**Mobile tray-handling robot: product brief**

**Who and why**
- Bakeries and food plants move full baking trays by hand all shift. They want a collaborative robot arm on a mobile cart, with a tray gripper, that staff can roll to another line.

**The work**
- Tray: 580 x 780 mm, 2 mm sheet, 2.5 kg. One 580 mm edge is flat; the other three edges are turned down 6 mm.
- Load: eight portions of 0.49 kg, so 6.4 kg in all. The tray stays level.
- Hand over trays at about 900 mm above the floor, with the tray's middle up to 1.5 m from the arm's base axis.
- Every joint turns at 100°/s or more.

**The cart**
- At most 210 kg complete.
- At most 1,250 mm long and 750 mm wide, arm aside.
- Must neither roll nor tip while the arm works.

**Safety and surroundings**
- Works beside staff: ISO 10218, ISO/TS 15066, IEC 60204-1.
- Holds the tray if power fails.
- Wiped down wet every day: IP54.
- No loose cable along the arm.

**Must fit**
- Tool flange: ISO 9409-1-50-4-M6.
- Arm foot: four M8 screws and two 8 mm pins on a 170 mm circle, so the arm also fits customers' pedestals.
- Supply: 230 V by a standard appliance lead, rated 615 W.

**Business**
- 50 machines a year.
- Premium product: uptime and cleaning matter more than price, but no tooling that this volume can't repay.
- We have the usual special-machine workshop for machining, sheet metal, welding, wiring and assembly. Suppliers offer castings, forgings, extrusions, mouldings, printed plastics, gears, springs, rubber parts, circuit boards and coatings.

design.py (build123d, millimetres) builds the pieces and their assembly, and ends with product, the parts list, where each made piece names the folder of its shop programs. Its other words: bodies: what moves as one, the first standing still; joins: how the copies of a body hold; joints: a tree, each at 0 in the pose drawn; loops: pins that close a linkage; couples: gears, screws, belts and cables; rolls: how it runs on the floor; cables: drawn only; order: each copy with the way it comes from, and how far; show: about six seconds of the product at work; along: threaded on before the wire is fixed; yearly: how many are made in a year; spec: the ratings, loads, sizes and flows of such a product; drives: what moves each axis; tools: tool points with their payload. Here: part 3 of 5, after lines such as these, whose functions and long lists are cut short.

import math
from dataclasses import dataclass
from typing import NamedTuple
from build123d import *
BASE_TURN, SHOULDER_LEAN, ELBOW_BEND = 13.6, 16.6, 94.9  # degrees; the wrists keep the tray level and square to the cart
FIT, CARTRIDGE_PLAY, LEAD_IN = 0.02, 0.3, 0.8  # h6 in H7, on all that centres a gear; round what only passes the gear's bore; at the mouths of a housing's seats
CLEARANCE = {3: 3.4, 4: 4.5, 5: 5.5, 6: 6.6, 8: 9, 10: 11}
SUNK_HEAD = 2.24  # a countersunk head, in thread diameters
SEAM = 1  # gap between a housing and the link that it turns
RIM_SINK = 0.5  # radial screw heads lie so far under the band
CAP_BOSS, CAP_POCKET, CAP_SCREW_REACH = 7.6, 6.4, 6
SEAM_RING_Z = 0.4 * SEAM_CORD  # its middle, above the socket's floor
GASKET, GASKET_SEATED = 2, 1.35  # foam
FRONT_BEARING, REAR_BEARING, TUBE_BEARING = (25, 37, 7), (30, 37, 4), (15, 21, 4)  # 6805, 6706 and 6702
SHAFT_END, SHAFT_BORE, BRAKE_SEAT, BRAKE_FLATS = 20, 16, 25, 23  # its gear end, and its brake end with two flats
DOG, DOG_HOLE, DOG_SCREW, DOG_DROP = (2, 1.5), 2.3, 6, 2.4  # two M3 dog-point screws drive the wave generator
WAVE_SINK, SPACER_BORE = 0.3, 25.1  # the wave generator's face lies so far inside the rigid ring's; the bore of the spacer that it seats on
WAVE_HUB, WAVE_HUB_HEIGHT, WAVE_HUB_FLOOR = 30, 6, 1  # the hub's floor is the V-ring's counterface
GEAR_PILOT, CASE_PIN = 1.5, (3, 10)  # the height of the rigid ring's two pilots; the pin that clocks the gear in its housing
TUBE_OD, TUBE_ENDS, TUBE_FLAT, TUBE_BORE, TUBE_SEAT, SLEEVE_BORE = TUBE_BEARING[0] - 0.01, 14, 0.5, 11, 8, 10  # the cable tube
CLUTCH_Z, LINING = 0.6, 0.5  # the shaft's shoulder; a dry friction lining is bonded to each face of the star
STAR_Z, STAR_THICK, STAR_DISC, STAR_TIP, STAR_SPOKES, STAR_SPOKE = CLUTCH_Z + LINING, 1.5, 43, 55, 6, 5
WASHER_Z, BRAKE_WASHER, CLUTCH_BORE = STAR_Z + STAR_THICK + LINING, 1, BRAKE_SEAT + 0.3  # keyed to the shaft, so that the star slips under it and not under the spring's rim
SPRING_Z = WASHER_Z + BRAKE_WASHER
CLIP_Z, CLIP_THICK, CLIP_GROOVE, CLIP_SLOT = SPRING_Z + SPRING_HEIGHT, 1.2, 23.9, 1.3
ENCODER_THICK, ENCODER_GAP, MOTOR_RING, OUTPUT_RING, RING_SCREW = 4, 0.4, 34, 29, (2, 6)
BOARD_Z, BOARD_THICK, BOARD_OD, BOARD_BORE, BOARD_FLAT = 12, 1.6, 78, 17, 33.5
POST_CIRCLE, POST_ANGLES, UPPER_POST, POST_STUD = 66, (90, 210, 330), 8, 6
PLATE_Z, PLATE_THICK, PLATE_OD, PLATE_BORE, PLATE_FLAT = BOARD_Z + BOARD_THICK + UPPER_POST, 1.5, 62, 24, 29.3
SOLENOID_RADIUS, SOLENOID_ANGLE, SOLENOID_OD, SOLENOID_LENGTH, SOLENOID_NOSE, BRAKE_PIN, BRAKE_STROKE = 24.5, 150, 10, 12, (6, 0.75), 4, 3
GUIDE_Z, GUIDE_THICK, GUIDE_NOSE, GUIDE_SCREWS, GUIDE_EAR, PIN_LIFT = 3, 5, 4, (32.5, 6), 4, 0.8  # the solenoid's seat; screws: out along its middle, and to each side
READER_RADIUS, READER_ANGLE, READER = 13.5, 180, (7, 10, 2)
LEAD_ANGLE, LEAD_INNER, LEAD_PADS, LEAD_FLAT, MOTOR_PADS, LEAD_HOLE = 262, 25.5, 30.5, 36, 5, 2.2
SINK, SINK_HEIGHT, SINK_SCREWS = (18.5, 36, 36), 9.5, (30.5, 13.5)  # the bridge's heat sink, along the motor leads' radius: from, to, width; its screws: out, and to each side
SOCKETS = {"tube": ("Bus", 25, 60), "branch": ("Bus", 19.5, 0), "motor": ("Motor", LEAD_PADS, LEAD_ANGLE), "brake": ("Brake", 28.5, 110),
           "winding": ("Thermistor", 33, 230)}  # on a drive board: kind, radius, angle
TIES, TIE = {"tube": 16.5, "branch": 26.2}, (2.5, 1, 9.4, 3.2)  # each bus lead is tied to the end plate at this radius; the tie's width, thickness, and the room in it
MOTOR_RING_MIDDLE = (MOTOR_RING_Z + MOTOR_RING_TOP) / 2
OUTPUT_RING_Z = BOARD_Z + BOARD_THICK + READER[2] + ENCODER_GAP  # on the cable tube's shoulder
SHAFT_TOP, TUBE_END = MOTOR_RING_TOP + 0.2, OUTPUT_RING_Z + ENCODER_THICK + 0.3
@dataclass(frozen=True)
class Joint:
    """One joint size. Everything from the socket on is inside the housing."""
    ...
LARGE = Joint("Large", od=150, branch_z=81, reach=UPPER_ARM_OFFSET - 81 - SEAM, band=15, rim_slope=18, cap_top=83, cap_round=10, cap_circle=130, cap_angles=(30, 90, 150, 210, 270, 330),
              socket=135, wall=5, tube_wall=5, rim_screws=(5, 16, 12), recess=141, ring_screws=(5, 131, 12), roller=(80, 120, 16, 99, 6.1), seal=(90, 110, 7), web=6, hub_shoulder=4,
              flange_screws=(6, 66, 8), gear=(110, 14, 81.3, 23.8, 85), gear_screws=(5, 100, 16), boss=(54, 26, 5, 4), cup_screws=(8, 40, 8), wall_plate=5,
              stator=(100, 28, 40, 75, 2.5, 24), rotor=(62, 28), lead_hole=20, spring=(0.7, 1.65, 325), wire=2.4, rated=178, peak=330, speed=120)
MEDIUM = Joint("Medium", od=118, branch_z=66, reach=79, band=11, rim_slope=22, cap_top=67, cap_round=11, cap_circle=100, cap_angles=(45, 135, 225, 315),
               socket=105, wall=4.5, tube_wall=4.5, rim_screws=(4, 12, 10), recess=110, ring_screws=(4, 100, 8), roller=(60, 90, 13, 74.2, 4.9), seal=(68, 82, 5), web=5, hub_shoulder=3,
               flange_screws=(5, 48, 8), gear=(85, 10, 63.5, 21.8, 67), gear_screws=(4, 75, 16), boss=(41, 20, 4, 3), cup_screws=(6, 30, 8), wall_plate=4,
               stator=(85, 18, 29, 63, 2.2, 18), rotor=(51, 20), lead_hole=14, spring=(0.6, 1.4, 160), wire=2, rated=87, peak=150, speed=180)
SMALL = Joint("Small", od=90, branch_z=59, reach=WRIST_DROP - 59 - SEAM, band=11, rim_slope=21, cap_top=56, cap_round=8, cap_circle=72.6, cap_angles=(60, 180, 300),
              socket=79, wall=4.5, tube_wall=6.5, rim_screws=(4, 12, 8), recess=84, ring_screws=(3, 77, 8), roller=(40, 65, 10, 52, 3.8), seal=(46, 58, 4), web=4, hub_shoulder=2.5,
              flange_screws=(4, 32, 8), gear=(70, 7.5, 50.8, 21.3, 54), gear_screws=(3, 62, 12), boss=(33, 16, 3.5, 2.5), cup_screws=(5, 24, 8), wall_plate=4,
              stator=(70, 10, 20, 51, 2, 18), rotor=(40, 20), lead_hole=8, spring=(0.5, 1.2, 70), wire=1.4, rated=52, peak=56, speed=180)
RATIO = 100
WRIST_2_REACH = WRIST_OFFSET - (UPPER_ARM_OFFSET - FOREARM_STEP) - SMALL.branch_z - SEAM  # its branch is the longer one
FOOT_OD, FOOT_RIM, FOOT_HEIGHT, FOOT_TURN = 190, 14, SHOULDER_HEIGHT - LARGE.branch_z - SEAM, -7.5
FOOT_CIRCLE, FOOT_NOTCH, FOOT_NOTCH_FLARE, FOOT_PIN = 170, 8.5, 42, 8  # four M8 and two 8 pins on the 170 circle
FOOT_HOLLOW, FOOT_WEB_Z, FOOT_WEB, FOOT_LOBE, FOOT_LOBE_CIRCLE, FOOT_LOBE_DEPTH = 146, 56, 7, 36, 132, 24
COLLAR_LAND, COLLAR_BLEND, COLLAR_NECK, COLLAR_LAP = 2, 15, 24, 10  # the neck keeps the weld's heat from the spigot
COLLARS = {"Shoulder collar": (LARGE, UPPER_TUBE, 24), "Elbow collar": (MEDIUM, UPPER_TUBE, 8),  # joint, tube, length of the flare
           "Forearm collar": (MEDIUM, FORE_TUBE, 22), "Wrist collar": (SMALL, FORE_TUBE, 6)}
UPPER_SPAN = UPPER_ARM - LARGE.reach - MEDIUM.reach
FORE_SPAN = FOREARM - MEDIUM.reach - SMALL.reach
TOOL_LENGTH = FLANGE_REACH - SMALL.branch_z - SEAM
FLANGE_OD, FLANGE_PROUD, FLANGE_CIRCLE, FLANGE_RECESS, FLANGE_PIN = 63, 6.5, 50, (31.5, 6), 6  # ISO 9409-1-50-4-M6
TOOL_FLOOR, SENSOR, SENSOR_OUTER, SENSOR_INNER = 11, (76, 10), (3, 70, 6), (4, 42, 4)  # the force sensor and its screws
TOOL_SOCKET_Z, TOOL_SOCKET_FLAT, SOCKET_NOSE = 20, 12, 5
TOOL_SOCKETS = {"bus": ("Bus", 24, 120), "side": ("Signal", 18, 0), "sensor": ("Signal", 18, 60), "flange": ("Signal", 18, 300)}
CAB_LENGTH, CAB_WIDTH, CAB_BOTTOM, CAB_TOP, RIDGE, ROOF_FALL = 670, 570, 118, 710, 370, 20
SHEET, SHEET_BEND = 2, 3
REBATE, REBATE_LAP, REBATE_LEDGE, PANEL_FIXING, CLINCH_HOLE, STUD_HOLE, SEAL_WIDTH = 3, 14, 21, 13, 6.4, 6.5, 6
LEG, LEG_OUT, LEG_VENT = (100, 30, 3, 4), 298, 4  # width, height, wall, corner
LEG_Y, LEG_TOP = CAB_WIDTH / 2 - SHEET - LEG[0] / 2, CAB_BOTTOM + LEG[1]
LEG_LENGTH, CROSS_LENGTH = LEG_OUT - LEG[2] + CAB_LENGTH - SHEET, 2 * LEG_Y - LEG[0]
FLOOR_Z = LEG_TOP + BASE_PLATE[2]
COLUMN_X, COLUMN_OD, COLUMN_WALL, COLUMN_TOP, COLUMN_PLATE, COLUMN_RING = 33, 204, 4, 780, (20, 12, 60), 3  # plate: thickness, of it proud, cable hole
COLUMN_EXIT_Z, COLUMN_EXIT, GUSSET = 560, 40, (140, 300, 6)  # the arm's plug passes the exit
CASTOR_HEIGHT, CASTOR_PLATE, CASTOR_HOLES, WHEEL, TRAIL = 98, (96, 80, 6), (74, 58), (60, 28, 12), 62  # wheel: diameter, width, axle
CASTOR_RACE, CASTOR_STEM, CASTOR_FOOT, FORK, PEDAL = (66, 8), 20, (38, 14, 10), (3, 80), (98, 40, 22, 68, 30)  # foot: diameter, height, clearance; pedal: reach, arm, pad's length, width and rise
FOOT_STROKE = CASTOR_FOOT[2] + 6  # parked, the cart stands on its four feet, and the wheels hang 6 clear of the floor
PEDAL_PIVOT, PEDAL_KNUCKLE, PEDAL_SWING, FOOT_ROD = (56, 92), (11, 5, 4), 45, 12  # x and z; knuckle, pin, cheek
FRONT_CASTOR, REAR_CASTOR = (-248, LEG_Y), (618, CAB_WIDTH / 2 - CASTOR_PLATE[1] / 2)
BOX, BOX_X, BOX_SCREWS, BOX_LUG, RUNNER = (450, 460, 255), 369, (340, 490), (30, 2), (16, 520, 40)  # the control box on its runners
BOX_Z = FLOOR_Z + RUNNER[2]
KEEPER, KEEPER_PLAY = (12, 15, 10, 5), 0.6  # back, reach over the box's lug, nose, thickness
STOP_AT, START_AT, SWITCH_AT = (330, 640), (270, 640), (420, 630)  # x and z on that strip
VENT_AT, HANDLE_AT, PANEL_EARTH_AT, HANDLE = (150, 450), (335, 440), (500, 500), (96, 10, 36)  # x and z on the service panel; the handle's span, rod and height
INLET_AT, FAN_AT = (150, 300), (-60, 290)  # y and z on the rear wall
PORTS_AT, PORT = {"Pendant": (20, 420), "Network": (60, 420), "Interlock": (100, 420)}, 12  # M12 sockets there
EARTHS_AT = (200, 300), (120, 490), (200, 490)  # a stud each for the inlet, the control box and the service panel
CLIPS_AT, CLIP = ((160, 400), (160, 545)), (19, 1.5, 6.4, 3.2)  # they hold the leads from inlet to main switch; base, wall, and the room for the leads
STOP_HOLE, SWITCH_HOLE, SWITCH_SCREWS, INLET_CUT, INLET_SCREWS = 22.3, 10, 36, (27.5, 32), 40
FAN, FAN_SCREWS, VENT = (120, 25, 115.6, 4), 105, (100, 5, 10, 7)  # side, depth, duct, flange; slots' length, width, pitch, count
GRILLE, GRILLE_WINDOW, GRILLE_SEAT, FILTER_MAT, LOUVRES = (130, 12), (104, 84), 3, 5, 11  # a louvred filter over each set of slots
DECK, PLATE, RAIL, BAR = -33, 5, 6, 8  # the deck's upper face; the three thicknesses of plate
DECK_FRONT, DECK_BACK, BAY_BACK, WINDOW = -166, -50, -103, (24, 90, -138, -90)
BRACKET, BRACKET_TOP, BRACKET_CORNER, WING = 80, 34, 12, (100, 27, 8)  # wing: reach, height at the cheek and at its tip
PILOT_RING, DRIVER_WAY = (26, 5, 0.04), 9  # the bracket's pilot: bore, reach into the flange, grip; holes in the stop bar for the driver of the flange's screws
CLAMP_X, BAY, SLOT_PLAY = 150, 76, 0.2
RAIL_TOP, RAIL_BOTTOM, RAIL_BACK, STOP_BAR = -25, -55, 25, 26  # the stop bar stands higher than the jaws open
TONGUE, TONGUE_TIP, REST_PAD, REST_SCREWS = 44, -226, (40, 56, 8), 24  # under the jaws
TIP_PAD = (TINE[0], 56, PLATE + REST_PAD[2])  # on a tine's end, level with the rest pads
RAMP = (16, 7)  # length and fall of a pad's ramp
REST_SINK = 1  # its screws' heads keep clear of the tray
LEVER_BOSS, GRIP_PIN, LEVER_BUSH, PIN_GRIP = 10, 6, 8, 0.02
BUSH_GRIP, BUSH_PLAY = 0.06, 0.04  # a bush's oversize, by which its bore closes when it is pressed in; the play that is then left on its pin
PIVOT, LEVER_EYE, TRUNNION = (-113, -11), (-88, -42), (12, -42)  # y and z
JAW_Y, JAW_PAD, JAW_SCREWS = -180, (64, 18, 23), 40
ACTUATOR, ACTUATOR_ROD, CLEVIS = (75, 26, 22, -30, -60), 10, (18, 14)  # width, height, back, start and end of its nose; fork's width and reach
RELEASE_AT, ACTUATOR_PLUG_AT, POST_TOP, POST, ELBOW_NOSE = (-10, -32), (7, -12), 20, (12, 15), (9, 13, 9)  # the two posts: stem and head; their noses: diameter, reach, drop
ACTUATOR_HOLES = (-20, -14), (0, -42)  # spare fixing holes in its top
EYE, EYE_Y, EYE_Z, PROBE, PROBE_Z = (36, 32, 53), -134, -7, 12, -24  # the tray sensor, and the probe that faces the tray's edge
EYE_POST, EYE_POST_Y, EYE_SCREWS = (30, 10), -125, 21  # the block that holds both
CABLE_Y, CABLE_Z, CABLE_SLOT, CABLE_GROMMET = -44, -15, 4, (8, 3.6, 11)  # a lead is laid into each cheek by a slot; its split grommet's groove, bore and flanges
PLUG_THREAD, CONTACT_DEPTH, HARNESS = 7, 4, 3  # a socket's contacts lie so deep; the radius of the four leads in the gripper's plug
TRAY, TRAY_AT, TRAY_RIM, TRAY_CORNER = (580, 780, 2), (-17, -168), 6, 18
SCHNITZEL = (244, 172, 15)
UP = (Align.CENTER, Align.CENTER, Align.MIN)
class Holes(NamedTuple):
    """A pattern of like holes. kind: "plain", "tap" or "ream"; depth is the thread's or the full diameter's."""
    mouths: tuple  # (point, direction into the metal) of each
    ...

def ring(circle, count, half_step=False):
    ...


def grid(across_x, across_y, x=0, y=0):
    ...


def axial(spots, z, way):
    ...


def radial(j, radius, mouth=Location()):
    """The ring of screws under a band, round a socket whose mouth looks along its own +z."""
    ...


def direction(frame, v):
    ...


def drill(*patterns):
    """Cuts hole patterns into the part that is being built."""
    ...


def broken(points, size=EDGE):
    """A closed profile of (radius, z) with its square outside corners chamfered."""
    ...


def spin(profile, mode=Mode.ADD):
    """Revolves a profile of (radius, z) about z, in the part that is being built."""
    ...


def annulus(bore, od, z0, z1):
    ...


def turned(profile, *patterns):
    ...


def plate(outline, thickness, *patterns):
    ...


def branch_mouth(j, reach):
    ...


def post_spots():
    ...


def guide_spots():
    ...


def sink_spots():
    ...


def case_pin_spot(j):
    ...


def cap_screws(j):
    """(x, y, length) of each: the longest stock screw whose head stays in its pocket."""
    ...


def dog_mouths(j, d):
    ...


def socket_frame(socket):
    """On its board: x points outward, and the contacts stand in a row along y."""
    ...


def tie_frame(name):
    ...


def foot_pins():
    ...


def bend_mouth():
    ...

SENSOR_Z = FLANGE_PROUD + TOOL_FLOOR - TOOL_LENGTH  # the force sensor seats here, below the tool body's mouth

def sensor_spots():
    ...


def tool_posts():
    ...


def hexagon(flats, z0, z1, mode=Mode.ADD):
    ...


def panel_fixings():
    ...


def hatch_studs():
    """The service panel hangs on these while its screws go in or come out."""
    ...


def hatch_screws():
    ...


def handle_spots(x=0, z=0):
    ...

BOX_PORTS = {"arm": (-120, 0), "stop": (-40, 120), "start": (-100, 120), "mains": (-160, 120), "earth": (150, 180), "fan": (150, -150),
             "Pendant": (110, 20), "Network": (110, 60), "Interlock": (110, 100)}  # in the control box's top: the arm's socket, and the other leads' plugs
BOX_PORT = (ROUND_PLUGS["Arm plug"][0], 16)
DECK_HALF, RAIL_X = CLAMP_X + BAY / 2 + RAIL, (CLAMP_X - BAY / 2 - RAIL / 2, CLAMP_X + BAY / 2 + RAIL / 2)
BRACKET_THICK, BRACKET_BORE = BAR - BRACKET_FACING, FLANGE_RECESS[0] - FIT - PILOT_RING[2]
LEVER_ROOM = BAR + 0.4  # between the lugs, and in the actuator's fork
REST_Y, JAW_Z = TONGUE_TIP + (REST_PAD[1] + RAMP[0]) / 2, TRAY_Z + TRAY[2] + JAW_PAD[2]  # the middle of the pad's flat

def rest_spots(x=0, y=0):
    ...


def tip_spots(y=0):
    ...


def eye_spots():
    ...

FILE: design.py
def bracket_holes():  # ISO 9409-1-50-4-M6, with a pin hole for each quarter turn
    return [Holes(axial(ring(FLANGE_CIRCLE, 4, True), 0, 1), CLEARANCE[6], BRACKET_THICK), Holes(axial(ring(FLANGE_CIRCLE, 4), 0, 1), FLANGE_PIN - PIN_GRIP, BRACKET_THICK, "ream")]


def bracket_outline(bore):
    side, corner = BRACKET / 2, BRACKET_CORNER
    with BuildSketch() as bracket:
        Polygon((-side, DECK), (side, DECK), (side, BRACKET_TOP - corner / 2), (side - corner, BRACKET_TOP), (corner - side, BRACKET_TOP), (-side, BRACKET_TOP - corner / 2), align=None)
        Circle(bore / 2, mode=Mode.SUBTRACT)
    return bracket.sketch


def make_bracket():
    return plate(bracket_outline(BRACKET_BORE), BRACKET_THICK, *bracket_holes())


def pilot_ring_profile():  # for the 31.5 H7 recess of ISO 9409-1-50-4-M6
    return broken(annulus(PILOT_RING[0], FLANGE_RECESS[0] - FIT, -PILOT_RING[1], BRACKET_THICK), 0.6)


def make_pilot_ring():
    return turned(pilot_ring_profile())


def make_cheek():
    top = BRACKET_TOP - BRACKET_CORNER / 2
    with BuildSketch() as cheek:
        Polygon((DECK_BACK - PLATE, DECK), (-BRACKET_THICK, DECK), (-BRACKET_THICK, top), (-BRACKET_THICK - PLATE, top), (DECK_BACK - PLATE, DECK + WING[1]), align=None)
        with Locations((CABLE_Y, CABLE_Z)):
            Circle(CABLE_GROMMET[0] / 2, mode=Mode.SUBTRACT)
            Rectangle(CABLE_SLOT, BRACKET, align=(Align.CENTER, Align.MIN), mode=Mode.SUBTRACT)
    return plate(cheek.sketch, PLATE)


def make_wing():
    reach, root, tip = WING
    with BuildSketch() as wing:
        Polygon((BRACKET / 2, DECK), (reach, DECK), (reach, DECK + tip), (BRACKET / 2, DECK + root), align=None)
    return plate(wing.sketch, PLATE)


def pin_hole(spot, thickness):
    return Holes(axial([spot], thickness, -1), GRIP_PIN - PIN_GRIP, thickness, "ream")


def make_rail():
    with BuildSketch() as rail:
        Polygon((DECK_FRONT, DECK - PLATE - BAR), (BAY_BACK, RAIL_BOTTOM), (RAIL_BACK, RAIL_BOTTOM), (RAIL_BACK, RAIL_TOP), (DECK_FRONT, RAIL_TOP), align=None)
        fillet(rail.vertices().group_by(Axis.X)[-1], 5)
        with Locations((BAY_BACK, DECK - PLATE / 2)):  # it slides on to the deck
            Rectangle(-DECK_FRONT, PLATE + SLOT_PLAY, align=(Align.MAX, Align.CENTER), mode=Mode.SUBTRACT)
    return plate(rail.sketch, RAIL, pin_hole(TRUNNION, RAIL))


def make_cable_grommet():  # split, so that it goes round a lead that has its plugs on
    groove, bore, flange = [d / 2 for d in CABLE_GROMMET]
    with BuildPart() as grommet:
        spin(broken([(bore, -1.5), (flange, -1.5), (flange, 0), (groove, 0), (groove, PLATE), (flange, PLATE), (flange, PLATE + 1.5), (bore, PLATE + 1.5)], 0.3))
        Box(0.2, flange + 1, 4 * PLATE, align=(Align.CENTER, Align.MAX, Align.CENTER), mode=Mode.SUBTRACT)
    return grommet.part


def make_stop_bar():
    with BuildSketch() as bar:
        with Locations((0, DECK)):
            Rectangle(2 * RAIL_X[0] - RAIL, STOP_BAR, align=(Align.CENTER, Align.MIN))
        fillet(bar.vertices().group_by(Axis.Y)[-1], 3)
        with Locations((0, DECK)):  # the probe looks through here
            SlotCenterToCenter(2 * (PROBE_Z - DECK), PROBE + 1, rotation=90, mode=Mode.SUBTRACT)
        with Locations(*ring(FLANGE_CIRCLE, 4, True)[2:]):
            Circle(DRIVER_WAY / 2, mode=Mode.SUBTRACT)
    return plate(bar.sketch, PLATE)


def make_lug():
    with BuildSketch() as lug:
        with Locations((PIVOT[0], DECK)):
            Rectangle(2 * LEVER_BOSS, PIVOT[1] - DECK, align=(Align.CENTER, Align.MIN))
        with Locations(PIVOT):
            Circle(LEVER_BOSS)
    return plate(lug.sketch, PLATE, pin_hole(PIVOT, PLATE))


def lever_holes():
    return [Holes(axial([PIVOT, LEVER_EYE], BAR, -1), LEVER_BUSH, BAR, "ream")]


def make_lever_bush():  # before it is pressed in
    return turned(broken(annulus(GRIP_PIN + BUSH_PLAY + BUSH_GRIP, LEVER_BUSH + BUSH_GRIP, 0, BAR), 0.3))


def make_lever():
    nose = JAW_Z + PLATE
    with BuildSketch() as lever:
        with Locations(PIVOT):
            Circle(LEVER_BOSS)
        with Locations(LEVER_EYE):
            Circle(LEVER_BOSS - 3)
        Polygon(*[(y + side * r * 0.77, z + side * r * 0.62) for (y, z), r, side in ((PIVOT, LEVER_BOSS, -1), (LEVER_EYE, LEVER_BOSS - 3, -1), (LEVER_EYE, LEVER_BOSS - 3, 1), (PIVOT, LEVER_BOSS, 1))], align=None)
        Polygon((JAW_Y - 4, nose), (JAW_Y + JAW_PAD[1] / 2 + 3, nose), (PIVOT[0] - 4, PIVOT[1] - 9), (PIVOT[0] + 4, PIVOT[1] + 9), (JAW_Y + 18, nose + BAR + 2), (JAW_Y - 4, nose + BAR - 2), align=None)
    return plate(lever.sketch, BAR, *lever_holes())


def jaw_spots():
    return [(-JAW_SCREWS / 2, 0), (JAW_SCREWS / 2, 0)]


def jaw_bar_holes():
    return [Holes(axial(jaw_spots(), PLATE, -1), CLEARANCE[4], PLATE, sink=SUNK_HEAD * 4)]


def make_jaw_bar():
    with BuildSketch() as bar:
        RectangleRounded(*JAW_PAD[:2], 2)
    return plate(bar.sketch, PLATE, *jaw_bar_holes())


def jaw_pad_holes():
    return [Holes(axial(jaw_spots(), JAW_PAD[2], -1), 4, 13, "tap", False)]


def make_jaw_pad():
    with BuildSketch() as pad:
        RectangleRounded(*JAW_PAD[:2], 2)
    return plate(pad.sketch, JAW_PAD[2], *jaw_pad_holes())


def rest_pad_holes():
    return [Holes(axial(rest_spots(), REST_PAD[2], -1), CLEARANCE[3], REST_PAD[2], sink=SUNK_HEAD * 3 + 2 * REST_SINK)]


def tip_pad_holes():
    return [Holes(axial(tip_spots(), TIP_PAD[2], -1), 4, TIP_PAD[2], "tap")]


def make_ramped_pad(size, holes):  # about the middle of its flat
    width, length, top = size
    tip = -(length + RAMP[0]) / 2
    with BuildPart() as pad:
        with BuildSketch():
            with Locations((0, -RAMP[0] / 2)):
                RectangleRounded(width, length, 3)
        extrude(amount=top)
        with BuildSketch(Plane.YZ):
            Polygon((tip, top), (tip, top - RAMP[1]), (tip + RAMP[0], top), align=None)
        extrude(amount=width, both=True, mode=Mode.SUBTRACT)
        drill(*holes)
    return pad.part


def sensor_post_holes():
    width, thick = EYE_POST
    return [Holes(tuple(((x, EYE_Z, thick / 2), (0, -1, 0)) for x, _ in eye_spots()), CLEARANCE[4], EYE_Z - DECK), Holes(axial([(0, PROBE_Z)], thick, -1), PROBE, thick, "tap", pitch=1)]


def make_sensor_post():  # clamped between deck and tray sensor, once the flange's screws are in
    with BuildSketch() as post:
        with Locations((0, DECK)):
            Rectangle(EYE_POST[0], EYE_Z - DECK, align=(Align.CENTER, Align.MIN))
    return plate(post.sketch, EYE_POST[1], *sensor_post_holes())


EYE_SOCKET = (0, EYE_Y + EYE[1] / 2 + PLUG_THREAD + 1, EYE_Z + EYE[2] / 4)  # the end of the tray sensor's M8 socket
PROBE_BACK, PROBE_TAIL = EYE_POST_Y + EYE_POST[1] / 2, 8 + PLUG_THREAD + 1


def make_tray_sensor():
    with BuildPart() as sensor:
        with Locations((0, EYE_Y, EYE_Z)):
            Box(*EYE, align=UP)
        fillet(sensor.edges().filter_by(Axis.Y), 2)
        with Locations(Plane(EYE_SOCKET, z_dir=(0, -1, 0))):
            Cylinder(4, PLUG_THREAD + 1, align=UP)
        drill(Holes(axial(eye_spots(), EYE_Z, 1), 4, 11))
    return sensor.part


def make_sensor_window():
    with BuildSketch() as window:
        RectangleRounded(EYE[0] - 2, EYE[2] - 4, 2)
    return plate(window.sketch, 1)


def make_probe():  # M12 x 1 inductive switch with its lock nut, which bears on z = 0
    with BuildPart() as probe:
        spin(broken(annulus(0, PROBE, -8, PROBE_BACK - DECK_FRONT - 0.5)))
        spin(annulus(0, PROBE + 3, -4, 0))
        spin(annulus(0, 8, -PROBE_TAIL, 0))
    return probe.part


POST_SEAT = POST_TOP - TRUNNION[1] - 20  # above the trunnions

def post_stem():
    with BuildPart() as stem:
        spin(annulus(0, POST[0], 0, POST_SEAT))
        hexagon(POST[1], ACTUATOR[1] / 2, ACTUATOR[1] / 2 + 6)
    return stem.part


def make_post_head():
    """The angled M12 plug on one post, and the release lever on the other."""
    (stem, head), (nose, reach, drop), top = POST, ELBOW_NOSE, POST_TOP - TRUNNION[1]
    with BuildPart() as plug:
        spin(broken([(0, POST_SEAT - 1), (stem / 2, POST_SEAT - 1), (stem / 2, top - 16), (head / 2, top - 16), (head / 2, top), (0, top)], 1))
        hexagon(head, POST_SEAT - PLUG_THREAD, POST_SEAT + 1)
        spin(annulus(0, stem, POST_SEAT - PLUG_THREAD, POST_SEAT), Mode.SUBTRACT)
        with Locations(Plane((0, 0, top - drop), z_dir=(0, -1, 0))):
            Cylinder(nose / 2, reach, align=UP)
    return plug.part


def make_actuator():
    """About its trunnions' axis; the rod comes out toward -y."""
    width, height, back, shoulder, nose = ACTUATOR
    y = TRUNNION[0]
    with BuildPart() as case:
        with BuildSketch() as plan:
            Polygon((-width / 2, back - y), (-width / 2, shoulder - y), (-14, nose - y), (14, nose - y), (width / 2, shoulder - y), (width / 2, back - y), align=None)
            fillet(plan.vertices(), 4)
        extrude(amount=height / 2, both=True)
        chamfer(case.edges().group_by(Axis.Z)[-1], 1)
        with Locations((RELEASE_AT[0], RELEASE_AT[1] - y)):  # the hand release: turning it frees the brake, and the jaw can be pushed open
            add(make_post_head())
        for x, post in (RELEASE_AT, ACTUATOR_PLUG_AT):
            with Locations((x, post - y)):
                add(post_stem())
        drill(Holes(tuple(((side * width / 2, 0, 0), (-side, 0, 0)) for side in (-1, 1)), GRIP_PIN + 0.05, 10), Holes((((0, nose - y, 0), (0, 1, 0)),), ACTUATOR_ROD + 0.05, 30),
              Holes(axial([(x, spot - y) for x, spot in ACTUATOR_HOLES], height / 2, -1), 5, 4))
    return case.part


def make_actuator_rod():
    """About the pin in its fork; drawn as it clamps the tray, with 2 of its stroke left."""
    width, reach = CLEVIS
    with BuildPart() as rod:
        with BuildSketch(Plane.YZ):
            Circle(GRIP_PIN)
            Rectangle(reach + 5, 2 * GRIP_PIN, align=(Align.MIN, Align.CENTER))
        extrude(amount=width / 2, both=True)
        Box(LEVER_ROOM, 2 * reach, 2 * reach, mode=Mode.SUBTRACT)
        with Locations(Plane((0, reach, 0), z_dir=(0, 1, 0))):
            Cylinder(ACTUATOR_ROD / 2, ACTUATOR[4] + 28 - LEVER_EYE[0] - reach, align=UP)
        Cylinder((GRIP_PIN - PIN_GRIP) / 2, width, rotation=(0, 90, 0), mode=Mode.SUBTRACT)
    return rod.part


def make_tray():
    """The middle of its rear edge is the origin; the other three edges are turned down."""
    width, length, thick = TRAY
    with BuildPart() as tray:
        with BuildSketch(Plane.XY.offset(thick)):
            RectangleRounded(width, length, TRAY_CORNER, align=(Align.CENTER, Align.MAX))
        extrude(amount=-TRAY_RIM)
        with BuildSketch():
            RectangleRounded(width - 2 * thick, 2 * (length - thick), TRAY_CORNER - thick)
        extrude(amount=-TRAY_RIM, mode=Mode.SUBTRACT)
    return tray.part


def make_schnitzel():
    length, width, height = SCHNITZEL
    rim = [(1, 0), (0.9, 0.55), (0.6, 0.95), (0.25, 0.95), (-0.08, 0.8), (-0.45, 0.98), (-0.82, 0.78), (-1, 0.2), (-0.92, -0.45), (-0.6, -0.88), (-0.25, -0.96), (0.08, -0.92), (0.46, -1), (0.85, -0.66)]
    with BuildPart() as schnitzel:
        for z, inset in ((0, 4), (0.4 * height, 0), (0.85 * height, 5), (height, 14)):
            with BuildSketch(Plane.XY.offset(z)):
                with BuildLine():
                    Spline(*[(x * (length / 2 - inset), y * (width / 2 - inset)) for x, y in rim], periodic=True)
                make_face()
        loft()
    return schnitzel.part


# ================================================================ where the axes lie
FOOT = Pos(COLUMN_X, 0, COLUMN_TOP) * Rot(0, 0, FOOT_TURN)
BASE_OUT = FOOT * Pos(0, 0, FOOT_HEIGHT + SEAM)
BASE = BASE_OUT * Rot(0, 0, BASE_TURN - 90 - FOOT_TURN)
SHOULDER_OUT = BASE * branch_mouth(LARGE, LARGE.reach) * Pos(0, 0, SEAM)
SHOULDER = SHOULDER_OUT * Rot(0, 0, SHOULDER_LEAN)
UPPER_START = SHOULDER * branch_mouth(LARGE, LARGE.reach)
UPPER_END = UPPER_START * Pos(0, 0, UPPER_SPAN) * Rot(180, 0, 0)
ELBOW = UPPER_END * branch_mouth(MEDIUM, MEDIUM.reach).inverse()
ELBOW_OUT = ELBOW * Rot(0, 0, ELBOW_BEND - 180)
BEND = ELBOW_OUT * Pos(0, 0, -SEAM)
FORE_START = BEND * bend_mouth()
FORE_END = FORE_START * Pos(0, 0, FORE_SPAN) * Rot(0, 180, 0)
WRIST_1 = FORE_END * branch_mouth(SMALL, SMALL.reach).inverse()
WRIST_1_OUT = WRIST_1 * Rot(0, 0, SHOULDER_LEAN + ELBOW_BEND - 180)
WRIST_2 = WRIST_1_OUT * Pos(0, 0, -SEAM) * branch_mouth(SMALL, WRIST_2_REACH).inverse()
WRIST_2_OUT = WRIST_2 * Rot(0, 0, -BASE_TURN)
WRIST_3 = WRIST_2_OUT * Pos(0, 0, -SEAM) * branch_mouth(SMALL, SMALL.reach).inverse()
TOOL = WRIST_3 * Pos(0, 0, -SEAM)
GRIPPER = TOOL * Plane((0, 0, -TOOL_LENGTH), x_dir=(0, 1, 0), z_dir=(1, 0, 0)).location
WORLD = Location()


class Drive(NamedTuple):
    name: str
    size: Joint
    housing: str
    reach: float
    frame: Location  # of the housing
    link: str  # which the housing is part of
    out_frame: Location
    out_link: str
    travel: tuple = (-360, 360)


ELBOW_FOLD = 165  # from straight, either way: by then the wrist has met the shoulder; the joint itself turns 360 each way like the others
DRIVES = [Drive("base", LARGE, "Large housing", LARGE.reach, BASE, "shoulder link", BASE_OUT, "cart"),
          Drive("shoulder", LARGE, "Large housing", LARGE.reach, SHOULDER, "upper arm", SHOULDER_OUT, "shoulder link"),
          Drive("elbow", MEDIUM, "Medium housing", MEDIUM.reach, ELBOW, "upper arm", ELBOW_OUT, "forearm", (-ELBOW_FOLD - ELBOW_BEND, ELBOW_FOLD - ELBOW_BEND)),
          Drive("wrist 1", SMALL, "Small housing", SMALL.reach, WRIST_1, "forearm", WRIST_1_OUT, "wrist 1 link"),
          Drive("wrist 2", SMALL, "Wrist 2 housing", WRIST_2_REACH, WRIST_2, "wrist 1 link", WRIST_2_OUT, "wrist 2 link"),
          Drive("wrist 3", SMALL, "Small housing", SMALL.reach, WRIST_3, "wrist 2 link", WRIST_3, "gripper")]
LINKS = ["cart", "shoulder link", "upper arm", "forearm", "wrist 1 link", "wrist 2 link", "gripper"]

# ================================================================ copies, joins and the order of assembly
PLACES, STANDARD, BODIES = {}, {}, {link: [] for link in LINKS}
JOINS, JOINTS, LOOPS, COUPLES, MOTORS, WHEELS, CABLES = [], [], [], [], [], [], []
SCREW_NAMES = {"ISO4762": "Cap screw", "ISO7380": "Button screw", "ISO10642": "Countersunk screw", "ISO4026": "Set screw"}
INSIDE, OUTSIDE, COVER = ", thread lock", " A2, thread lock", " A2"  # alloy steel under covers; stainless in the open; unlocked on what is opened for service
DAMP = " zinc flake, thread lock"  # alloy steel in a seam, outside the lip seal
ABOVE, BELOW = (0, 0, 1), (0, 0, -1)


def point(frame, *at):
    return [round(v, 4) for v in (frame * Pos(*at)).position]


def heading(frame, way):
    return [round(v, 6) for v in direction(frame, Vector(way).normalized())]


def facing(origin, x_dir, z_dir):
    return Plane(origin, x_dir=x_dir, z_dir=z_dir).location


def put(piece, body, *places):
    """Places copies of a piece on a body, and gives their names."""
    first = len(PLACES.setdefault(piece, [])) + 1
    PLACES[piece] += places
    names = [f"{piece}-{k}" for k in range(first, first + len(places))]
    BODIES.setdefault(body, []).extend(names)
    return names


def seats(frame, mouths):
    return [frame * Plane(at, z_dir=-Vector(way)).location for at, way in mouths]


def screws(standard, m, length, body, frame, mouths, kind=INSIDE):
    name = f"{SCREW_NAMES[standard]} M{m}x{length}{kind}"
    STANDARD[name] = {"bought": f"{standard} M{m}x{length}{kind.split(',')[0]}"}
    return put(name, body, *seats(frame, mouths))


def join(kind, these, those):
    JOINS.extend([a, b, kind] for a in these for b in those)


def step(copies, frame=WORLD, way=ABOVE, travel=40):
    return {"put": copies, "from": heading(frame, way), "travel": travel}


def reach_in(copies, *moves):
    """A step inside the cabinet: after these moves the way leads out through the service opening."""
    return {"put": copies, "path": [*map(list, moves), [0, CAB_WIDTH + 100, 0]]}


def group(name, steps, frame=WORLD, way=ABOVE, travel=40):
    return [{"group": name, "steps": steps}, step(["@" + name], frame, way, travel)]


def hinge(name, on, moves, frame, axis=ABOVE, **more):
    JOINTS.append({"name": name, "type": "hinge", "on": on, "moves": moves, "at": point(frame, 0, 0, 0), "axis": heading(frame, axis), **more})


def slide(name, on, moves, frame, axis, stroke, **more):
    hinge(name, on, moves, frame, axis, type="slide", range=[0, stroke], **more)


def lay_connectors(part, body, board, sockets):
    """part: "socket" or "plug"; board: the frame of its upper face."""
    return [name for socket in sockets for name in put(f"{socket[0]} {part}", body, board * socket_frame(socket))]


def lay_joint(d):
    """One joint, from the bare housing to its end plate; and the steps that wire and shut it once the arm stands."""
    j, frame, link, rotor_body = d.size, d.frame, d.link, d.name + " rotor"
    fixed = lambda piece, z=0: put(piece, link, frame * Pos(0, 0, z))
    output = lambda piece, z=0: put(piece, d.out_link, d.out_frame * Pos(0, 0, z))
    fast = lambda piece, z=0: put(piece, rotor_body, frame * Pos(0, 0, z))
    front, rear = lambda copies: step(copies, frame, BELOW, j.od), lambda copies: step(copies, frame, ABOVE, j.od)
    n, deck, nest = j.name + " ", j.floor + BOARD_Z, j.floor + SHAFT_TOP - TUBE_BEARING[2]

    housing, stator, hub, tube = fixed(d.housing), fixed(n + "stator"), output(n + "output hub"), output(n + "cable tube")
    shaft, rotor, generator, flexspline = fast(n + "rotor shaft"), fast(n + "rotor"), fast(n + "wave generator"), output(n + "flexspline")
    front_ring, rear_ring, tube_outer = fast("Front bearing inner", j.front_z), fast("Rear bearing inner", j.chamber_top), fast("Tube bearing outer", nest)
    bearing_ring, seal, liner, board = fixed(n + "bearing ring"), fixed(n + "lip seal"), output(n + "cable sleeve"), fixed("Drive board", deck)
    front_outer, wall, v_ring = fixed("Front bearing outer", j.front_z), fixed(n + "bearing wall"), output("V-ring", j.gear_z - WAVE_HUB_HEIGHT)
    dogs = put("Dog screw, thread lock", rotor_body, *seats(frame, dog_mouths(j, SHAFT_END + 2 * (DOG_SCREW - DOG[1]))))
    case_pin = put("Dowel 3x10", link, frame * Pos(*case_pin_spot(j), j.case_z - CASE_PIN[1] / 2))
    guide, reader, top = frame * Rot(0, 0, SOLENOID_ANGLE) * Pos(0, 0, j.floor), frame * Rot(0, 0, READER_ANGLE) * Pos(READER_RADIUS, 0, deck), frame * Pos(0, 0, deck + BOARD_THICK)
    readers, sockets = put("Encoder reader", link, reader * Rot(180, 0, 0), reader * Pos(0, 0, BOARD_THICK)), lay_connectors("socket", link, top, SOCKETS.values())
    plugs = lambda *names: rear(lay_connectors("plug", link, top, [SOCKETS[name] for name in names]))
    star, washer = put("Brake star", d.name + " brake star", frame * Pos(0, 0, j.floor + STAR_Z)), fast("Brake washer", j.floor + WASHER_Z)
    linings = put("Brake lining", d.name + " brake star", *[frame * Pos(0, 0, j.floor + z) for z in (CLUTCH_Z, WASHER_Z - LINING)])
    brake, motor_ring, end_plate = guide * Pos(SOLENOID_RADIUS, 0, GUIDE_Z + GUIDE_THICK), fast("Motor encoder ring", j.floor), fixed("End plate", j.floor + PLATE_Z)
    solenoid, pin = put("Brake solenoid", link, brake), put("Brake pin", d.name + " brake pin", brake)
    ring_screw = (TUBE_FLAT - TUBE_ENDS / 2 - RING_SCREW[1], 0, j.floor + OUTPUT_RING_Z + ENCODER_THICK / 2), (1, 0, 0)
    motor_ring_screw = (-BRAKE_FLATS / 2 - RING_SCREW[1], 0, j.floor + MOTOR_RING_MIDDLE), (1, 0, 0)
    sink = frame * Rot(0, 0, LEAD_ANGLE) * Pos(0, 0, j.floor)
    heat_sink, heat_pad = put("Heat sink", link, sink), put("Thermal pad", link, sink * Pos(0, 0, SINK_HEIGHT))
    ties = put("Cable tie", link, *[frame * Pos(0, 0, j.floor + PLATE_Z) * tie_frame(name) for name in TIES])
    join("glue", stator, housing), join("glue", tube, hub), join("glue", rotor + generator + tube_outer, shaft), join("glue", front_outer, wall), join("glue", linings, star)
    join("press", front_ring + rear_ring, shaft), join("press", seal, bearing_ring), join("press", liner, tube), join("press", case_pin, housing)
    join("solder", readers + sockets, board), join("tie", ties, end_plate), join("glue", heat_pad, heat_sink)
    join("press", v_ring, tube)  # stretched on

    bearing = [{"put": hub}, front(fixed(n + "output bearing outer") + output(n + "output bearing inner")), rear(tube), step(liner, frame, BELOW, 2 * j.od)]
    motor = [{"put": shaft}, front(rotor), front(front_ring + front_outer), rear(rear_ring + fixed("Rear bearing outer", j.chamber_top)), rear(tube_outer + output("Tube bearing inner", nest)),
             front(fast("Bearing spacer", j.gear_top - WAVE_SINK)), front(wall), front(generator), step(dogs[:1], frame, (-1, 0, 0), 10), step(dogs[1:], frame, (1, 0, 0), 10)]
    gear = [{"put": fixed(n + "gear case")}, *group(d.name + " output bearing", bearing, frame, BELOW, j.od), rear(flexspline), rear(output(n + "cup clamp", j.cup_z + j.boss[2])),
            rear(screws("ISO4762", j.cup_screws[0], j.cup_screw, d.out_link, d.out_frame, axial(ring(*j.cup_screws[1:]), j.cup_z + j.boss[2] + j.boss[3], -1))),
            rear(v_ring), rear(fixed(n + "circular spline")), *group(d.name + " motor shaft", motor, frame, ABOVE, j.od),
            rear(screws("ISO4762", j.gear_screws[0], j.gear_screw, link, frame, axial(ring(*j.gear_screws[1:]), j.wall_top, -1)))]
    posts = lambda piece, z: put(piece, link, *[frame * Pos(x, y, z) for x, y in post_spots()])
    steps = [{"put": housing}, front(case_pin), front(stator + fixed(n + "windings")), front(fixed("Wave washer", j.chamber_top + REAR_BEARING[2])),
             *group(d.name + " gear", gear, frame, BELOW, j.od), *group(d.name + " bearing ring", [{"put": bearing_ring}, front(seal)], frame, BELOW),
             front(screws("ISO4762", j.ring_screws[0], j.ring_screw, link, frame, axial(ring(*j.ring_screws[1:], True), j.ring_z, 1), DAMP)), front(output(n + "output flange")),
             front(screws("ISO4762", j.flange_screws[0], j.flange_screw, d.out_link, d.out_frame, axial(ring(*j.flange_screws[1:], True), -j.web, 1))),
             front(output(n + "seam O-ring", SEAM_RING_Z - SEAM - j.band)),
             *group(d.name + " brake star", [{"put": star}, front(linings[:1]), rear(linings[1:])], frame, ABOVE, j.od),
             rear(washer), rear(fast(n + "disc spring", j.floor + SPRING_Z)), rear(fast("Circlip", j.floor + CLIP_Z)),
             rear(motor_ring), step(screws("ISO4026", *RING_SCREW, rotor_body, frame, [motor_ring_screw]), frame, (-1, 0, 0), 8),
             rear(heat_sink), rear(screws("ISO10642", 3, 16, link, sink, axial(sink_spots(), SINK_HEIGHT, -1))), rear(heat_pad),
             rear(put("Brake spacer", link, guide)), rear(put("Brake guide", link, guide * Pos(0, 0, GUIDE_Z))),
             rear(screws("ISO10642", 3, 12, link, guide, axial(guide_spots(), GUIDE_Z + GUIDE_THICK, -1))), rear(solenoid + pin),
             rear(posts("Lower standoff", j.floor)), *group(d.name + " board", [{"put": board}, front(readers[:1]), rear(readers[1:] + sockets)], frame),
             rear(output("Output encoder ring", j.floor + OUTPUT_RING_Z)), step(screws("ISO4026", *RING_SCREW, d.out_link, d.out_frame, [ring_screw]), d.out_frame, (-1, 0, 0), 8),
             plugs("motor", "brake", "winding"), rear(posts("Upper standoff", deck + BOARD_THICK)), rear(end_plate),
             rear(screws("ISO7380", 3, 6, link, frame, axial(post_spots(), j.floor + PLATE_Z + PLATE_THICK, -1)))]
    heads = [(axial([(x, y)], j.floor + length - CAP_SCREW_REACH, -1), length) for x, y, length in cap_screws(j)]
    closing = [plugs("tube", "branch"), {"put": ties, "in_place": "tied"}, rear(put(n + "cap gasket", link, frame * Pos(0, 0, j.rim_z) * Rot(0, -j.rim_slope, 0))), rear(fixed(n + "cap")),
               rear(put("Cap washer", link, *[seats(frame, head)[0] for head, _ in heads])), rear([screws("ISO4762", 3, length, link, frame, head, OUTSIDE)[0] for head, length in heads])]

    housing_moves = LINKS.index(link) > LINKS.index(d.out_link)
    hinge(d.name, *((d.out_link, link) if housing_moves else (link, d.out_link)), frame, range=list(d.travel))
    hinge(rotor_body, link, rotor_body, frame)
    hinge(d.name + " brake slip", rotor_body, d.name + " brake star", frame, holds_by=washer + linings[1:])  # once the pin has caught a spoke, the star slips under its spring
    slide(d.name + " brake", link, d.name + " brake pin", brake, BELOW, BRAKE_STROKE, holds_by=solenoid + pin)  # held up only while the coil has current
    COUPLES.append({"follows": rotor_body, "drive": d.name, "ratio": RATIO if housing_moves else -RATIO, "between": generator + flexspline, "unit": True})
    MOTORS.append({"joint": d.name, "by": stator + rotor, "rated": j.rated, "peak": j.peak, "speed": j.speed, "brake": True})
    return steps, housing, closing


def lay_socket(j, body, mouth, owner, band=""):
    """The ring of radial screws that fixes a spigot in a socket, and the band that covers them."""
    m, length, _ = j.rim_screws
    mouths = radial(j, j.sleeve / 2 - RIM_SINK)
    band = put(band or j.name + " seam band", body, mouth)
    join("press", band, owner)
    return [step([name], mouth, -Vector(way), 30) for name, (_, way) in zip(screws("ISO10642", m, length, body, mouth, mouths), mouths)] + [{"put": band, "in_place": "opened"}]


def lay_collar_seal(j, body, mouth):
    """The O-ring is greased and laid on the socket's floor before the collar comes, so no edge slides over it."""
    return step(put(j.name + " seam O-ring", body, mouth * Pos(0, 0, SEAM_RING_Z - j.band)), mouth)


def lay_link_tube(name, body, start, end, collars):
    """A tube with a flared collar welded into each end, and dressed flush; one jig then drills both spigots, which sets the link's two axes parallel."""
    tube, first, last = put(name, body, start * Pos(0, 0, COLLARS[collars[0]][2] + COLLAR_NECK)), put(collars[0], body, start), put(collars[1], body, end)
    join("weld", first + last, tube)
    return [lay_collar_seal(COLLARS[collars[0]][0], body, start), *group(name.lower(), [{"put": tube}, step(first, start, BELOW), step(last, end, BELOW)], start)]


TOOL_DECK = TOOL * Pos(0, 0, SENSOR_Z + SENSOR[1] + UPPER_POST + BOARD_THICK)  # the tool board's upper face
FLANGE_NOSE = PLUG_THREAD + 3


def lay_arm():
    steps, housings, closings = zip(*[lay_joint(d) for d in DRIVES])
    joint = lambda k, frame, way, *more: group(DRIVES[k].name + " joint", [*steps[k], *more], frame, way)
    slide_ring = lambda d, way: step(put(d.size.name + " slide ring", d.out_link, d.out_frame * Pos(0, 0, -SEAM)), d.out_frame, way)
    mouth = lambda d: d.out_frame * Pos(0, 0, -SEAM)
    base, shoulder, elbow, wrist_1, wrist_2, wrist_3 = DRIVES
    foot, seal, bend, tool = put("Foot", "cart", FOOT), put("Foot seal", "cart", FOOT), put("Elbow bend", "forearm", BEND), put("Tool body", "gripper", TOOL)
    pins = put("Dowel 8x20", "cart", *[FOOT * Pos(x, y, -12) for x, y in foot_pins()])
    join("press", pins, ["Column top-1"]), join("press", seal, foot)
    sensor_top = SENSOR_Z + SENSOR[1]
    footing = [{"put": foot}, step(put("Foot gland", "cart", FOOT * Pos(0, 0, FOOT_WEB_Z) * Rot(180, 0, 0)), way=BELOW), step(put("Gland nut", "cart", FOOT * Pos(0, 0, FOOT_WEB_Z + FOOT_WEB)))]
    board, sockets = put("Tool board", "gripper", TOOL_DECK * Pos(0, 0, -BOARD_THICK)), lay_connectors("socket", "gripper", TOOL_DECK, TOOL_SOCKETS.values())
    side = TOOL * facing((SMALL.r - 1, 0, -TOOL_SOCKET_Z), (0, 1, 0), (1, 0, 0))
    side_socket, blank = put("Tool socket", "gripper", side), put("Blanking plug", "gripper", side * Pos(0, 0, SOCKET_NOSE))
    join("solder", sockets, board), join("press", blank, side_socket)
    sensor = [{"put": put("Force sensor", "gripper", TOOL)}, step(put("Tool flange", "gripper", TOOL), TOOL, BELOW),
              step(put("Flange socket", "gripper", TOOL * Pos(0, 0, FLANGE_RECESS[1] - TOOL_LENGTH) * Rot(180, 0, 0)), TOOL, BELOW),
              step(screws("ISO4762", SENSOR_INNER[0], 16, "gripper", TOOL, axial(sensor_spots(), sensor_top, -1)), TOOL)]
    tool_end = [{"put": tool}, *group("force sensor", sensor, TOOL, ABOVE, 70), step(screws("ISO4762", SENSOR_OUTER[0], 16, "gripper", TOOL, axial(ring(*SENSOR_OUTER[1:], True), sensor_top, -1)), TOOL),
                step(side_socket, TOOL, (1, 0, 0)), step(blank, TOOL, (1, 0, 0)),
                step(put("Upper standoff", "gripper", *[TOOL * Pos(x, y, sensor_top) for x, y in tool_posts()]), TOOL), *group("tool board", [{"put": board}, step(sockets, TOOL)], TOOL),
                step(screws("ISO7380", 3, 6, "gripper", TOOL_DECK, axial(tool_posts(), 0, -1)), TOOL), step(lay_connectors("plug", "gripper", TOOL_DECK, TOOL_SOCKETS.values()), TOOL)]
    return [step(pins), *group("foot", footing), step(screws("ISO4762", 8, 25, "cart", FOOT, axial(ring(FOOT_CIRCLE, 4, True), FOOT_RIM, -1), OUTSIDE), travel=120), {"put": seal, "in_place": "opened"},
            slide_ring(base, ABOVE), *joint(0, BASE, ABOVE), *lay_socket(LARGE, "cart", mouth(base), foot),
            slide_ring(shoulder, ABOVE), *joint(1, SHOULDER, ABOVE), *lay_socket(LARGE, "shoulder link", mouth(shoulder), housings[0]),
            *lay_link_tube("Upper arm tube", "upper arm", UPPER_START, UPPER_END, ("Shoulder collar", "Elbow collar")), *lay_socket(LARGE, "upper arm", UPPER_START, housings[1]),
            *joint(2, UPPER_START, ABOVE, lay_collar_seal(MEDIUM, "upper arm", UPPER_END)), *lay_socket(MEDIUM, "upper arm", UPPER_END, housings[2]),
            slide_ring(elbow, BELOW), step(bend, BEND, BELOW), *lay_socket(MEDIUM, "forearm", BEND, bend),
            *lay_link_tube("Forearm tube", "forearm", FORE_START, FORE_END, ("Forearm collar", "Wrist collar")), *lay_socket(MEDIUM, "forearm", FORE_START, bend),
            *joint(3, FORE_START, ABOVE, lay_collar_seal(SMALL, "forearm", FORE_END)), *lay_socket(SMALL, "forearm", FORE_END, housings[3]),
            slide_ring(wrist_1, BELOW), *joint(4, WRIST_1, BELOW), *lay_socket(SMALL, "wrist 1 link", mouth(wrist_1), housings[4]),
            slide_ring(wrist_2, BELOW), *joint(5, WRIST_2, BELOW), *lay_socket(SMALL, "wrist 2 link", mouth(wrist_2), housings[5]),
            slide_ring(wrist_3, BELOW), *group("tool end", tool_end, TOOL, BELOW), *lay_socket(SMALL, "gripper", TOOL, tool, "Tool band"),
            *[last for closing in closings for last in closing]]


def side_plane(y):
    """For plates drawn in x and z: their thickness runs from y toward the viewer."""
    return facing((0, y, 0), (1, 0, 0), (0, -1, 0))


def rear_wall(y, z):
    return facing((CAB_LENGTH, y, z), (0, 1, 0), (1, 0, 0))


def far_wall(x, z):
    return facing((x, CAB_WIDTH / 2, z), (-1, 0, 0), (0, 1, 0))


def service_panel(x, z):
    return far_wall(x, z) * Pos(0, 0, GASKET_SEATED)


EARTHS = [on * Pos(0, 0, -SHEET) * Rot(180, 0, 0) for on in (*[rear_wall(*at) for at in EARTHS_AT], service_panel(*PANEL_EARTH_AT))]

def lay_cart():
    """The weldment (TIG, outside seams dressed flush), then castors, panels and electrics."""
    cart = lambda piece, *places: put(piece, "cart", *places)
    inner, sides, tip = CAB_WIDTH / 2 - SHEET, (-1, 1), LEG[2] - LEG_OUT
    castors = [Pos(x, side * y, 0) * Rot(0, 0, turn) for (x, y), turn in ((FRONT_CASTOR, 180), (REAR_CASTOR, 0)) for side in sides]
    legs, caps = cart("Leg", *[Pos(tip, side * LEG_Y, CAB_BOTTOM) for side in sides]), cart("Leg cap", *[facing((-LEG_OUT, side * LEG_Y, CAB_BOTTOM + LEG[1] / 2), (0, 1, 0), (1, 0, 0)) for side in sides])
    crosses = cart("Cross member", *[Pos(x, -CROSS_LENGTH / 2, CAB_BOTTOM) * Rot(0, 0, 90) for x in (LEG[0] / 2, CAB_LENGTH - SHEET - LEG[0] / 2)])
    pads, base = cart("Castor pad", *[c * Pos(0, 0, CASTOR_HEIGHT) for c in castors]), cart("Base plate", Pos(CAB_LENGTH / 2, 0, LEG_TOP))
    runners = cart("Box runner", *[Pos(BOX_X + side * BOX_SCREWS[0] / 2, 0, FLOOR_Z) for side in sides])
    column, disc, top = cart("Column", Pos(COLUMN_X, 0, FLOOR_Z)), cart("Column floor", Pos(COLUMN_X, 0, FLOOR_Z)), cart("Column top", FOOT)
    gussets = cart("Gusset", *[facing((COLUMN_X - side * GUSSET[2] / 2, side * COLUMN_OD / 2, FLOOR_Z), (0, side, 0), (side, 0, 0)) for side in sides])
    keepers = cart("Box keeper", *[facing((BOX_X + (side * BOX_SCREWS[0] - KEEPER[3]) / 2, -RUNNER[1] / 2, FLOOR_Z), (0, 1, 0), (1, 0, 0)) for side in sides])
    hood = cart("Hood", WORLD)
    walls, rebates = cart("Side wall", side_plane(-inner)) + cart("Far wall", side_plane(inner + SHEET)), cart("Rebate", side_plane(REBATE - inner)) + cart("Far rebate", side_plane(inner))
    seals = cart("Panel seal", side_plane(-inner)) + cart("Panel gasket", side_plane(inner + GASKET))
    near, far = cart("Fixed panel", side_plane(-inner)), cart("Service panel", side_plane(inner + GASKET_SEATED + SHEET))
    inward = lambda side, y, spots: [facing((x, side * y, z), (1, 0, 0), (0, -side, 0)) for x, z in spots]
    studs, clinch = cart("Weld stud", *inward(-1, inner, panel_fixings())), cart("Clinch nut", *inward(1, inner - REBATE, hatch_screws()))
    earth_studs, panel_stud = cart("Weld stud", *EARTHS[:-1]), cart("Weld stud", EARTHS[-1])
    hangers = cart("Weld stud", *[far_wall(*at) * Pos(0, 0, -SHEET) for at in hatch_studs()])
    earthing = lambda places: [cart(piece, *[p * Pos(0, 0, z) * Rot(0, 0, -90) for p in places]) for piece, z in (("Earth terminal", 1), ("Lock washer", 1.8), ("Nut M4", 2.7))]
    for k in range(2):
        join("weld", [caps[k], pads[k], pads[k + 2], walls[k]], [legs[k]]), join("weld", [rebates[k]], [walls[k]]), join("glue", [seals[k]], [rebates[k]])
    join("weld", crosses + base, legs), join("weld", runners + keepers + column + gussets, base), join("weld", disc + top + gussets + hood, column)
    join("weld", walls + earth_studs, hood), join("weld", studs, near), join("weld", panel_stud, far), join("weld", hangers, rebates[1:]), join("press", clinch, rebates[1:])
    steps = [{"put": legs}, step(crosses), step(caps, way=(-1, 0, 0)), step(pads, way=BELOW), step(base), step(runners), step(keepers),
             *group("column", [{"put": column}, step(disc, way=BELOW), step(top)]), step(gussets),
             *group("hood", [{"put": hood}, step(earth_studs, way=(-1, 0, 0))], travel=COLUMN_TOP),
             *group("near wall", [{"put": walls[:1]}, step(rebates[:1], way=(0, 1, 0))], way=(0, -1, 0)),
             *group("far wall", [{"put": walls[1:]}, step(rebates[1:], way=(0, -1, 0)), step(clinch, way=(0, -1, 0)), step(hangers, way=(0, 1, 0))], way=(0, 1, 0))]

    for k, place in enumerate(castors, 1):
        fork, wheel, pedal, foot = f"castor fork {k}", f"castor wheel {k}", f"pedal {k}", f"castor foot {k}"
        axle = place * Pos(TRAIL, 0, WHEEL[0] / 2) * Rot(90, 0, 0)
        tyre, top_plate, tread, pad = put("Castor wheel", wheel, axle), cart("Castor plate", place), put("Castor pedal", pedal, place), put("Castor foot", foot, place)
        steps += [step(top_plate + put("Castor fork", fork, place) + tyre + tread + pad, way=BELOW),
                  step(screws("ISO4762", 8, 16, "cart", place, axial(grid(*CASTOR_HOLES), CASTOR_HEIGHT - CASTOR_PLATE[2], 1), OUTSIDE), way=BELOW)]
        hinge(f"swivel {k}", "cart", fork, place * Pos(0, 0, CASTOR_HEIGHT - CASTOR_PLATE[2]))
        hinge(f"wheel {k}", fork, wheel, axle)
        hinge(pedal, "cart", pedal, place * Pos(PEDAL_PIVOT[0], 0, PEDAL_PIVOT[1]), (0, 1, 0), range=[0, PEDAL_SWING], holds_by=top_plate + tread)
        slide(foot, "cart", foot, place * Pos(0, 0, FORK[1]), BELOW, FOOT_STROKE, holds_by=top_plate + pad)  # the pedal's toggle, inside the castor, lifts the cart on it and locks past centre
        WHEELS.append([f"wheel {k}"] + tyre)

    outside, inside, front, behind = lambda c: step(c, way=(1, 0, 0)), lambda c: reach_in(c, (-200, 0, 0)), lambda c: step(c, way=(0, 1, 0)), lambda c: step(c, way=(0, -1, 0))
    stop, switch, inlet, fan = far_wall(*STOP_AT), far_wall(*SWITCH_AT), rear_wall(*INLET_AT), rear_wall(*FAN_AT) * Pos(0, 0, -SHEET) * Rot(180, 0, 0)
    stop_body, stop_head, switch_plate, knob = cart("Stop button body", stop), put("Stop button head", "stop button", stop), cart("Main switch plate", switch), put("Main switch knob", "main switch", switch)
    slide("stop button", "cart", "stop button", stop, BELOW, 5, holds_by=stop_body + stop_head)
    start, vent, handle, intake = far_wall(*START_AT), service_panel(*VENT_AT), service_panel(*HANDLE_AT), rear_wall(*FAN_AT)
    start_body, start_head, boot = cart("Start button body", start), put("Start button head", "start button", start), cart("Inlet boot", inlet)
    slide("start button", "cart", "start button", start, BELOW, 3, holds_by=start_body + start_head)
    hinge("main switch", "cart", "main switch", switch, BELOW, range=[0, 60], holds_by=switch_plate + knob)
    hinge("fan", "cart", "fan rotor", fan)
    grommet = cart("Grommet", facing((COLUMN_X + COLUMN_OD / 2, 0, COLUMN_EXIT_Z), (0, 1, 0), (1, 0, 0)))
    join("snap", grommet, column), join("press", boot, ["Mains inlet-1"])
    corners, ports = grid(FAN_SCREWS, FAN_SCREWS), {name: rear_wall(*at) for name, at in PORTS_AT.items()}
    box, inlet_screws = Pos(BOX_X, 0, BOX_Z), [(-INLET_SCREWS / 2, 0), (INLET_SCREWS / 2, 0)]
    steps += [*group("fixed panel", [{"put": near}, front(studs)], way=(0, -1, 0)), behind(seals[:1])]
    for place in inward(-1, inner - REBATE, panel_fixings()):
        moves = (0, 40, 0), (RIDGE - place.position.X, 0, BOX_Z + BOX[2] / 2 - place.position.Z)
        steps += [reach_in(cart("Flange nut", place), *moves)]
    under_roof = lambda c: reach_in(c, (0, -60, 0), (0, 0, -200))
    controls = [front(stop_body + stop_head), under_roof(cart("Stop button nut", stop)), under_roof(cart("Stop button contacts", stop)),
                front(start_body + start_head), under_roof(cart("Start button nut", start)), under_roof(cart("Start button contacts", start)),
                under_roof(cart("Main switch body", switch)), front(switch_plate + knob), front(screws("ISO7380", 4, 16, "cart", switch, axial(grid(SWITCH_SCREWS, SWITCH_SCREWS), 5, -1), COVER))]
    frames, mats, grilles = [cart("Filter " + part, vent, intake) for part in ("frame", "mat", "grille")]
    clips = cart("Cable clip", *[rear_wall(*at) * Pos(0, 0, -SHEET) * Rot(180, 0, 0) for at in CLIPS_AT])
    join("snap", grilles[:1], frames[:1]), join("snap", grilles[1:], frames[1:]), join("glue", clips, hood)
    panel = [{"put": far}, behind(panel_stud), *map(behind, earthing(EARTHS[-1:])),
             front(cart("Panel handle", handle)), behind(screws("ISO7380", 5, 10, "cart", handle, axial(handle_spots(), -SHEET, 1), COVER)),
             front(frames[:1]), front(screws("ISO7380", 4, 10, "cart", vent, axial(corners, GRILLE_SEAT, -1), COVER)),
             behind(cart("Nut M4", *[vent * Pos(x, y, -SHEET) * Rot(180, 0, 0) for x, y in corners])), front(mats[:1]), front(grilles[:1])]
    return steps + [*controls, outside(cart("Mains inlet", inlet)), outside(screws("ISO10642", 3, 10, "cart", inlet, axial(inlet_screws, 3, -1), COVER)),
                    inside(cart("Nut M3", *[inlet * Pos(x, y, -SHEET) * Rot(180, 0, 0) for x, y in inlet_screws])),
                    inside(boot), reach_in(clips, (-200, 0, 0), (0, 0, -100)), outside([name for kind, place in ports.items() for name in cart(kind + " socket", place)]),
                    inside(cart("Socket nut", *[place * Pos(0, 0, -SHEET) * Rot(180, 0, 0) for place in ports.values()])),
                    *map(inside, earthing(EARTHS[:-1])), inside(cart("Fan frame", fan) + put("Fan rotor", "fan rotor", fan)),
                    outside(frames[1:]), outside(screws("ISO7380", 4, 35, "cart", intake, axial(corners, GRILLE_SEAT, -1), COVER)),
                    inside(cart("Flange nut", *[fan * Pos(x, y, FAN[1]) for x, y in corners])), outside(mats[1:]), outside(grilles[1:]), reach_in(grommet, (60, 0, 0), (0, 0, -100)),
                    reach_in(cart("Control box", box)), reach_in(screws("ISO4762", 6, 12, "cart", box, axial(grid(*BOX_SCREWS)[1::2], BOX_LUG[1], -1)), (0, 0, 20)),
                    reach_in(cart("Arm plug", box * Pos(*BOX_PORTS["arm"], BOX[2] + BOX_PORT[1])), (0, 0, PLUG_THREAD + 3)), front(seals[1:]),
                    *group("service panel", panel, way=(0, 1, 0), travel=80), front(cart("Flange nut", *[service_panel(*at) for at in hatch_studs()])),
                    front(screws("ISO7380", 5, 10, "cart", WORLD, [((x, CAB_WIDTH / 2 + GASKET_SEATED, z), (0, -1, 0)) for x, z in hatch_screws()], COVER))]
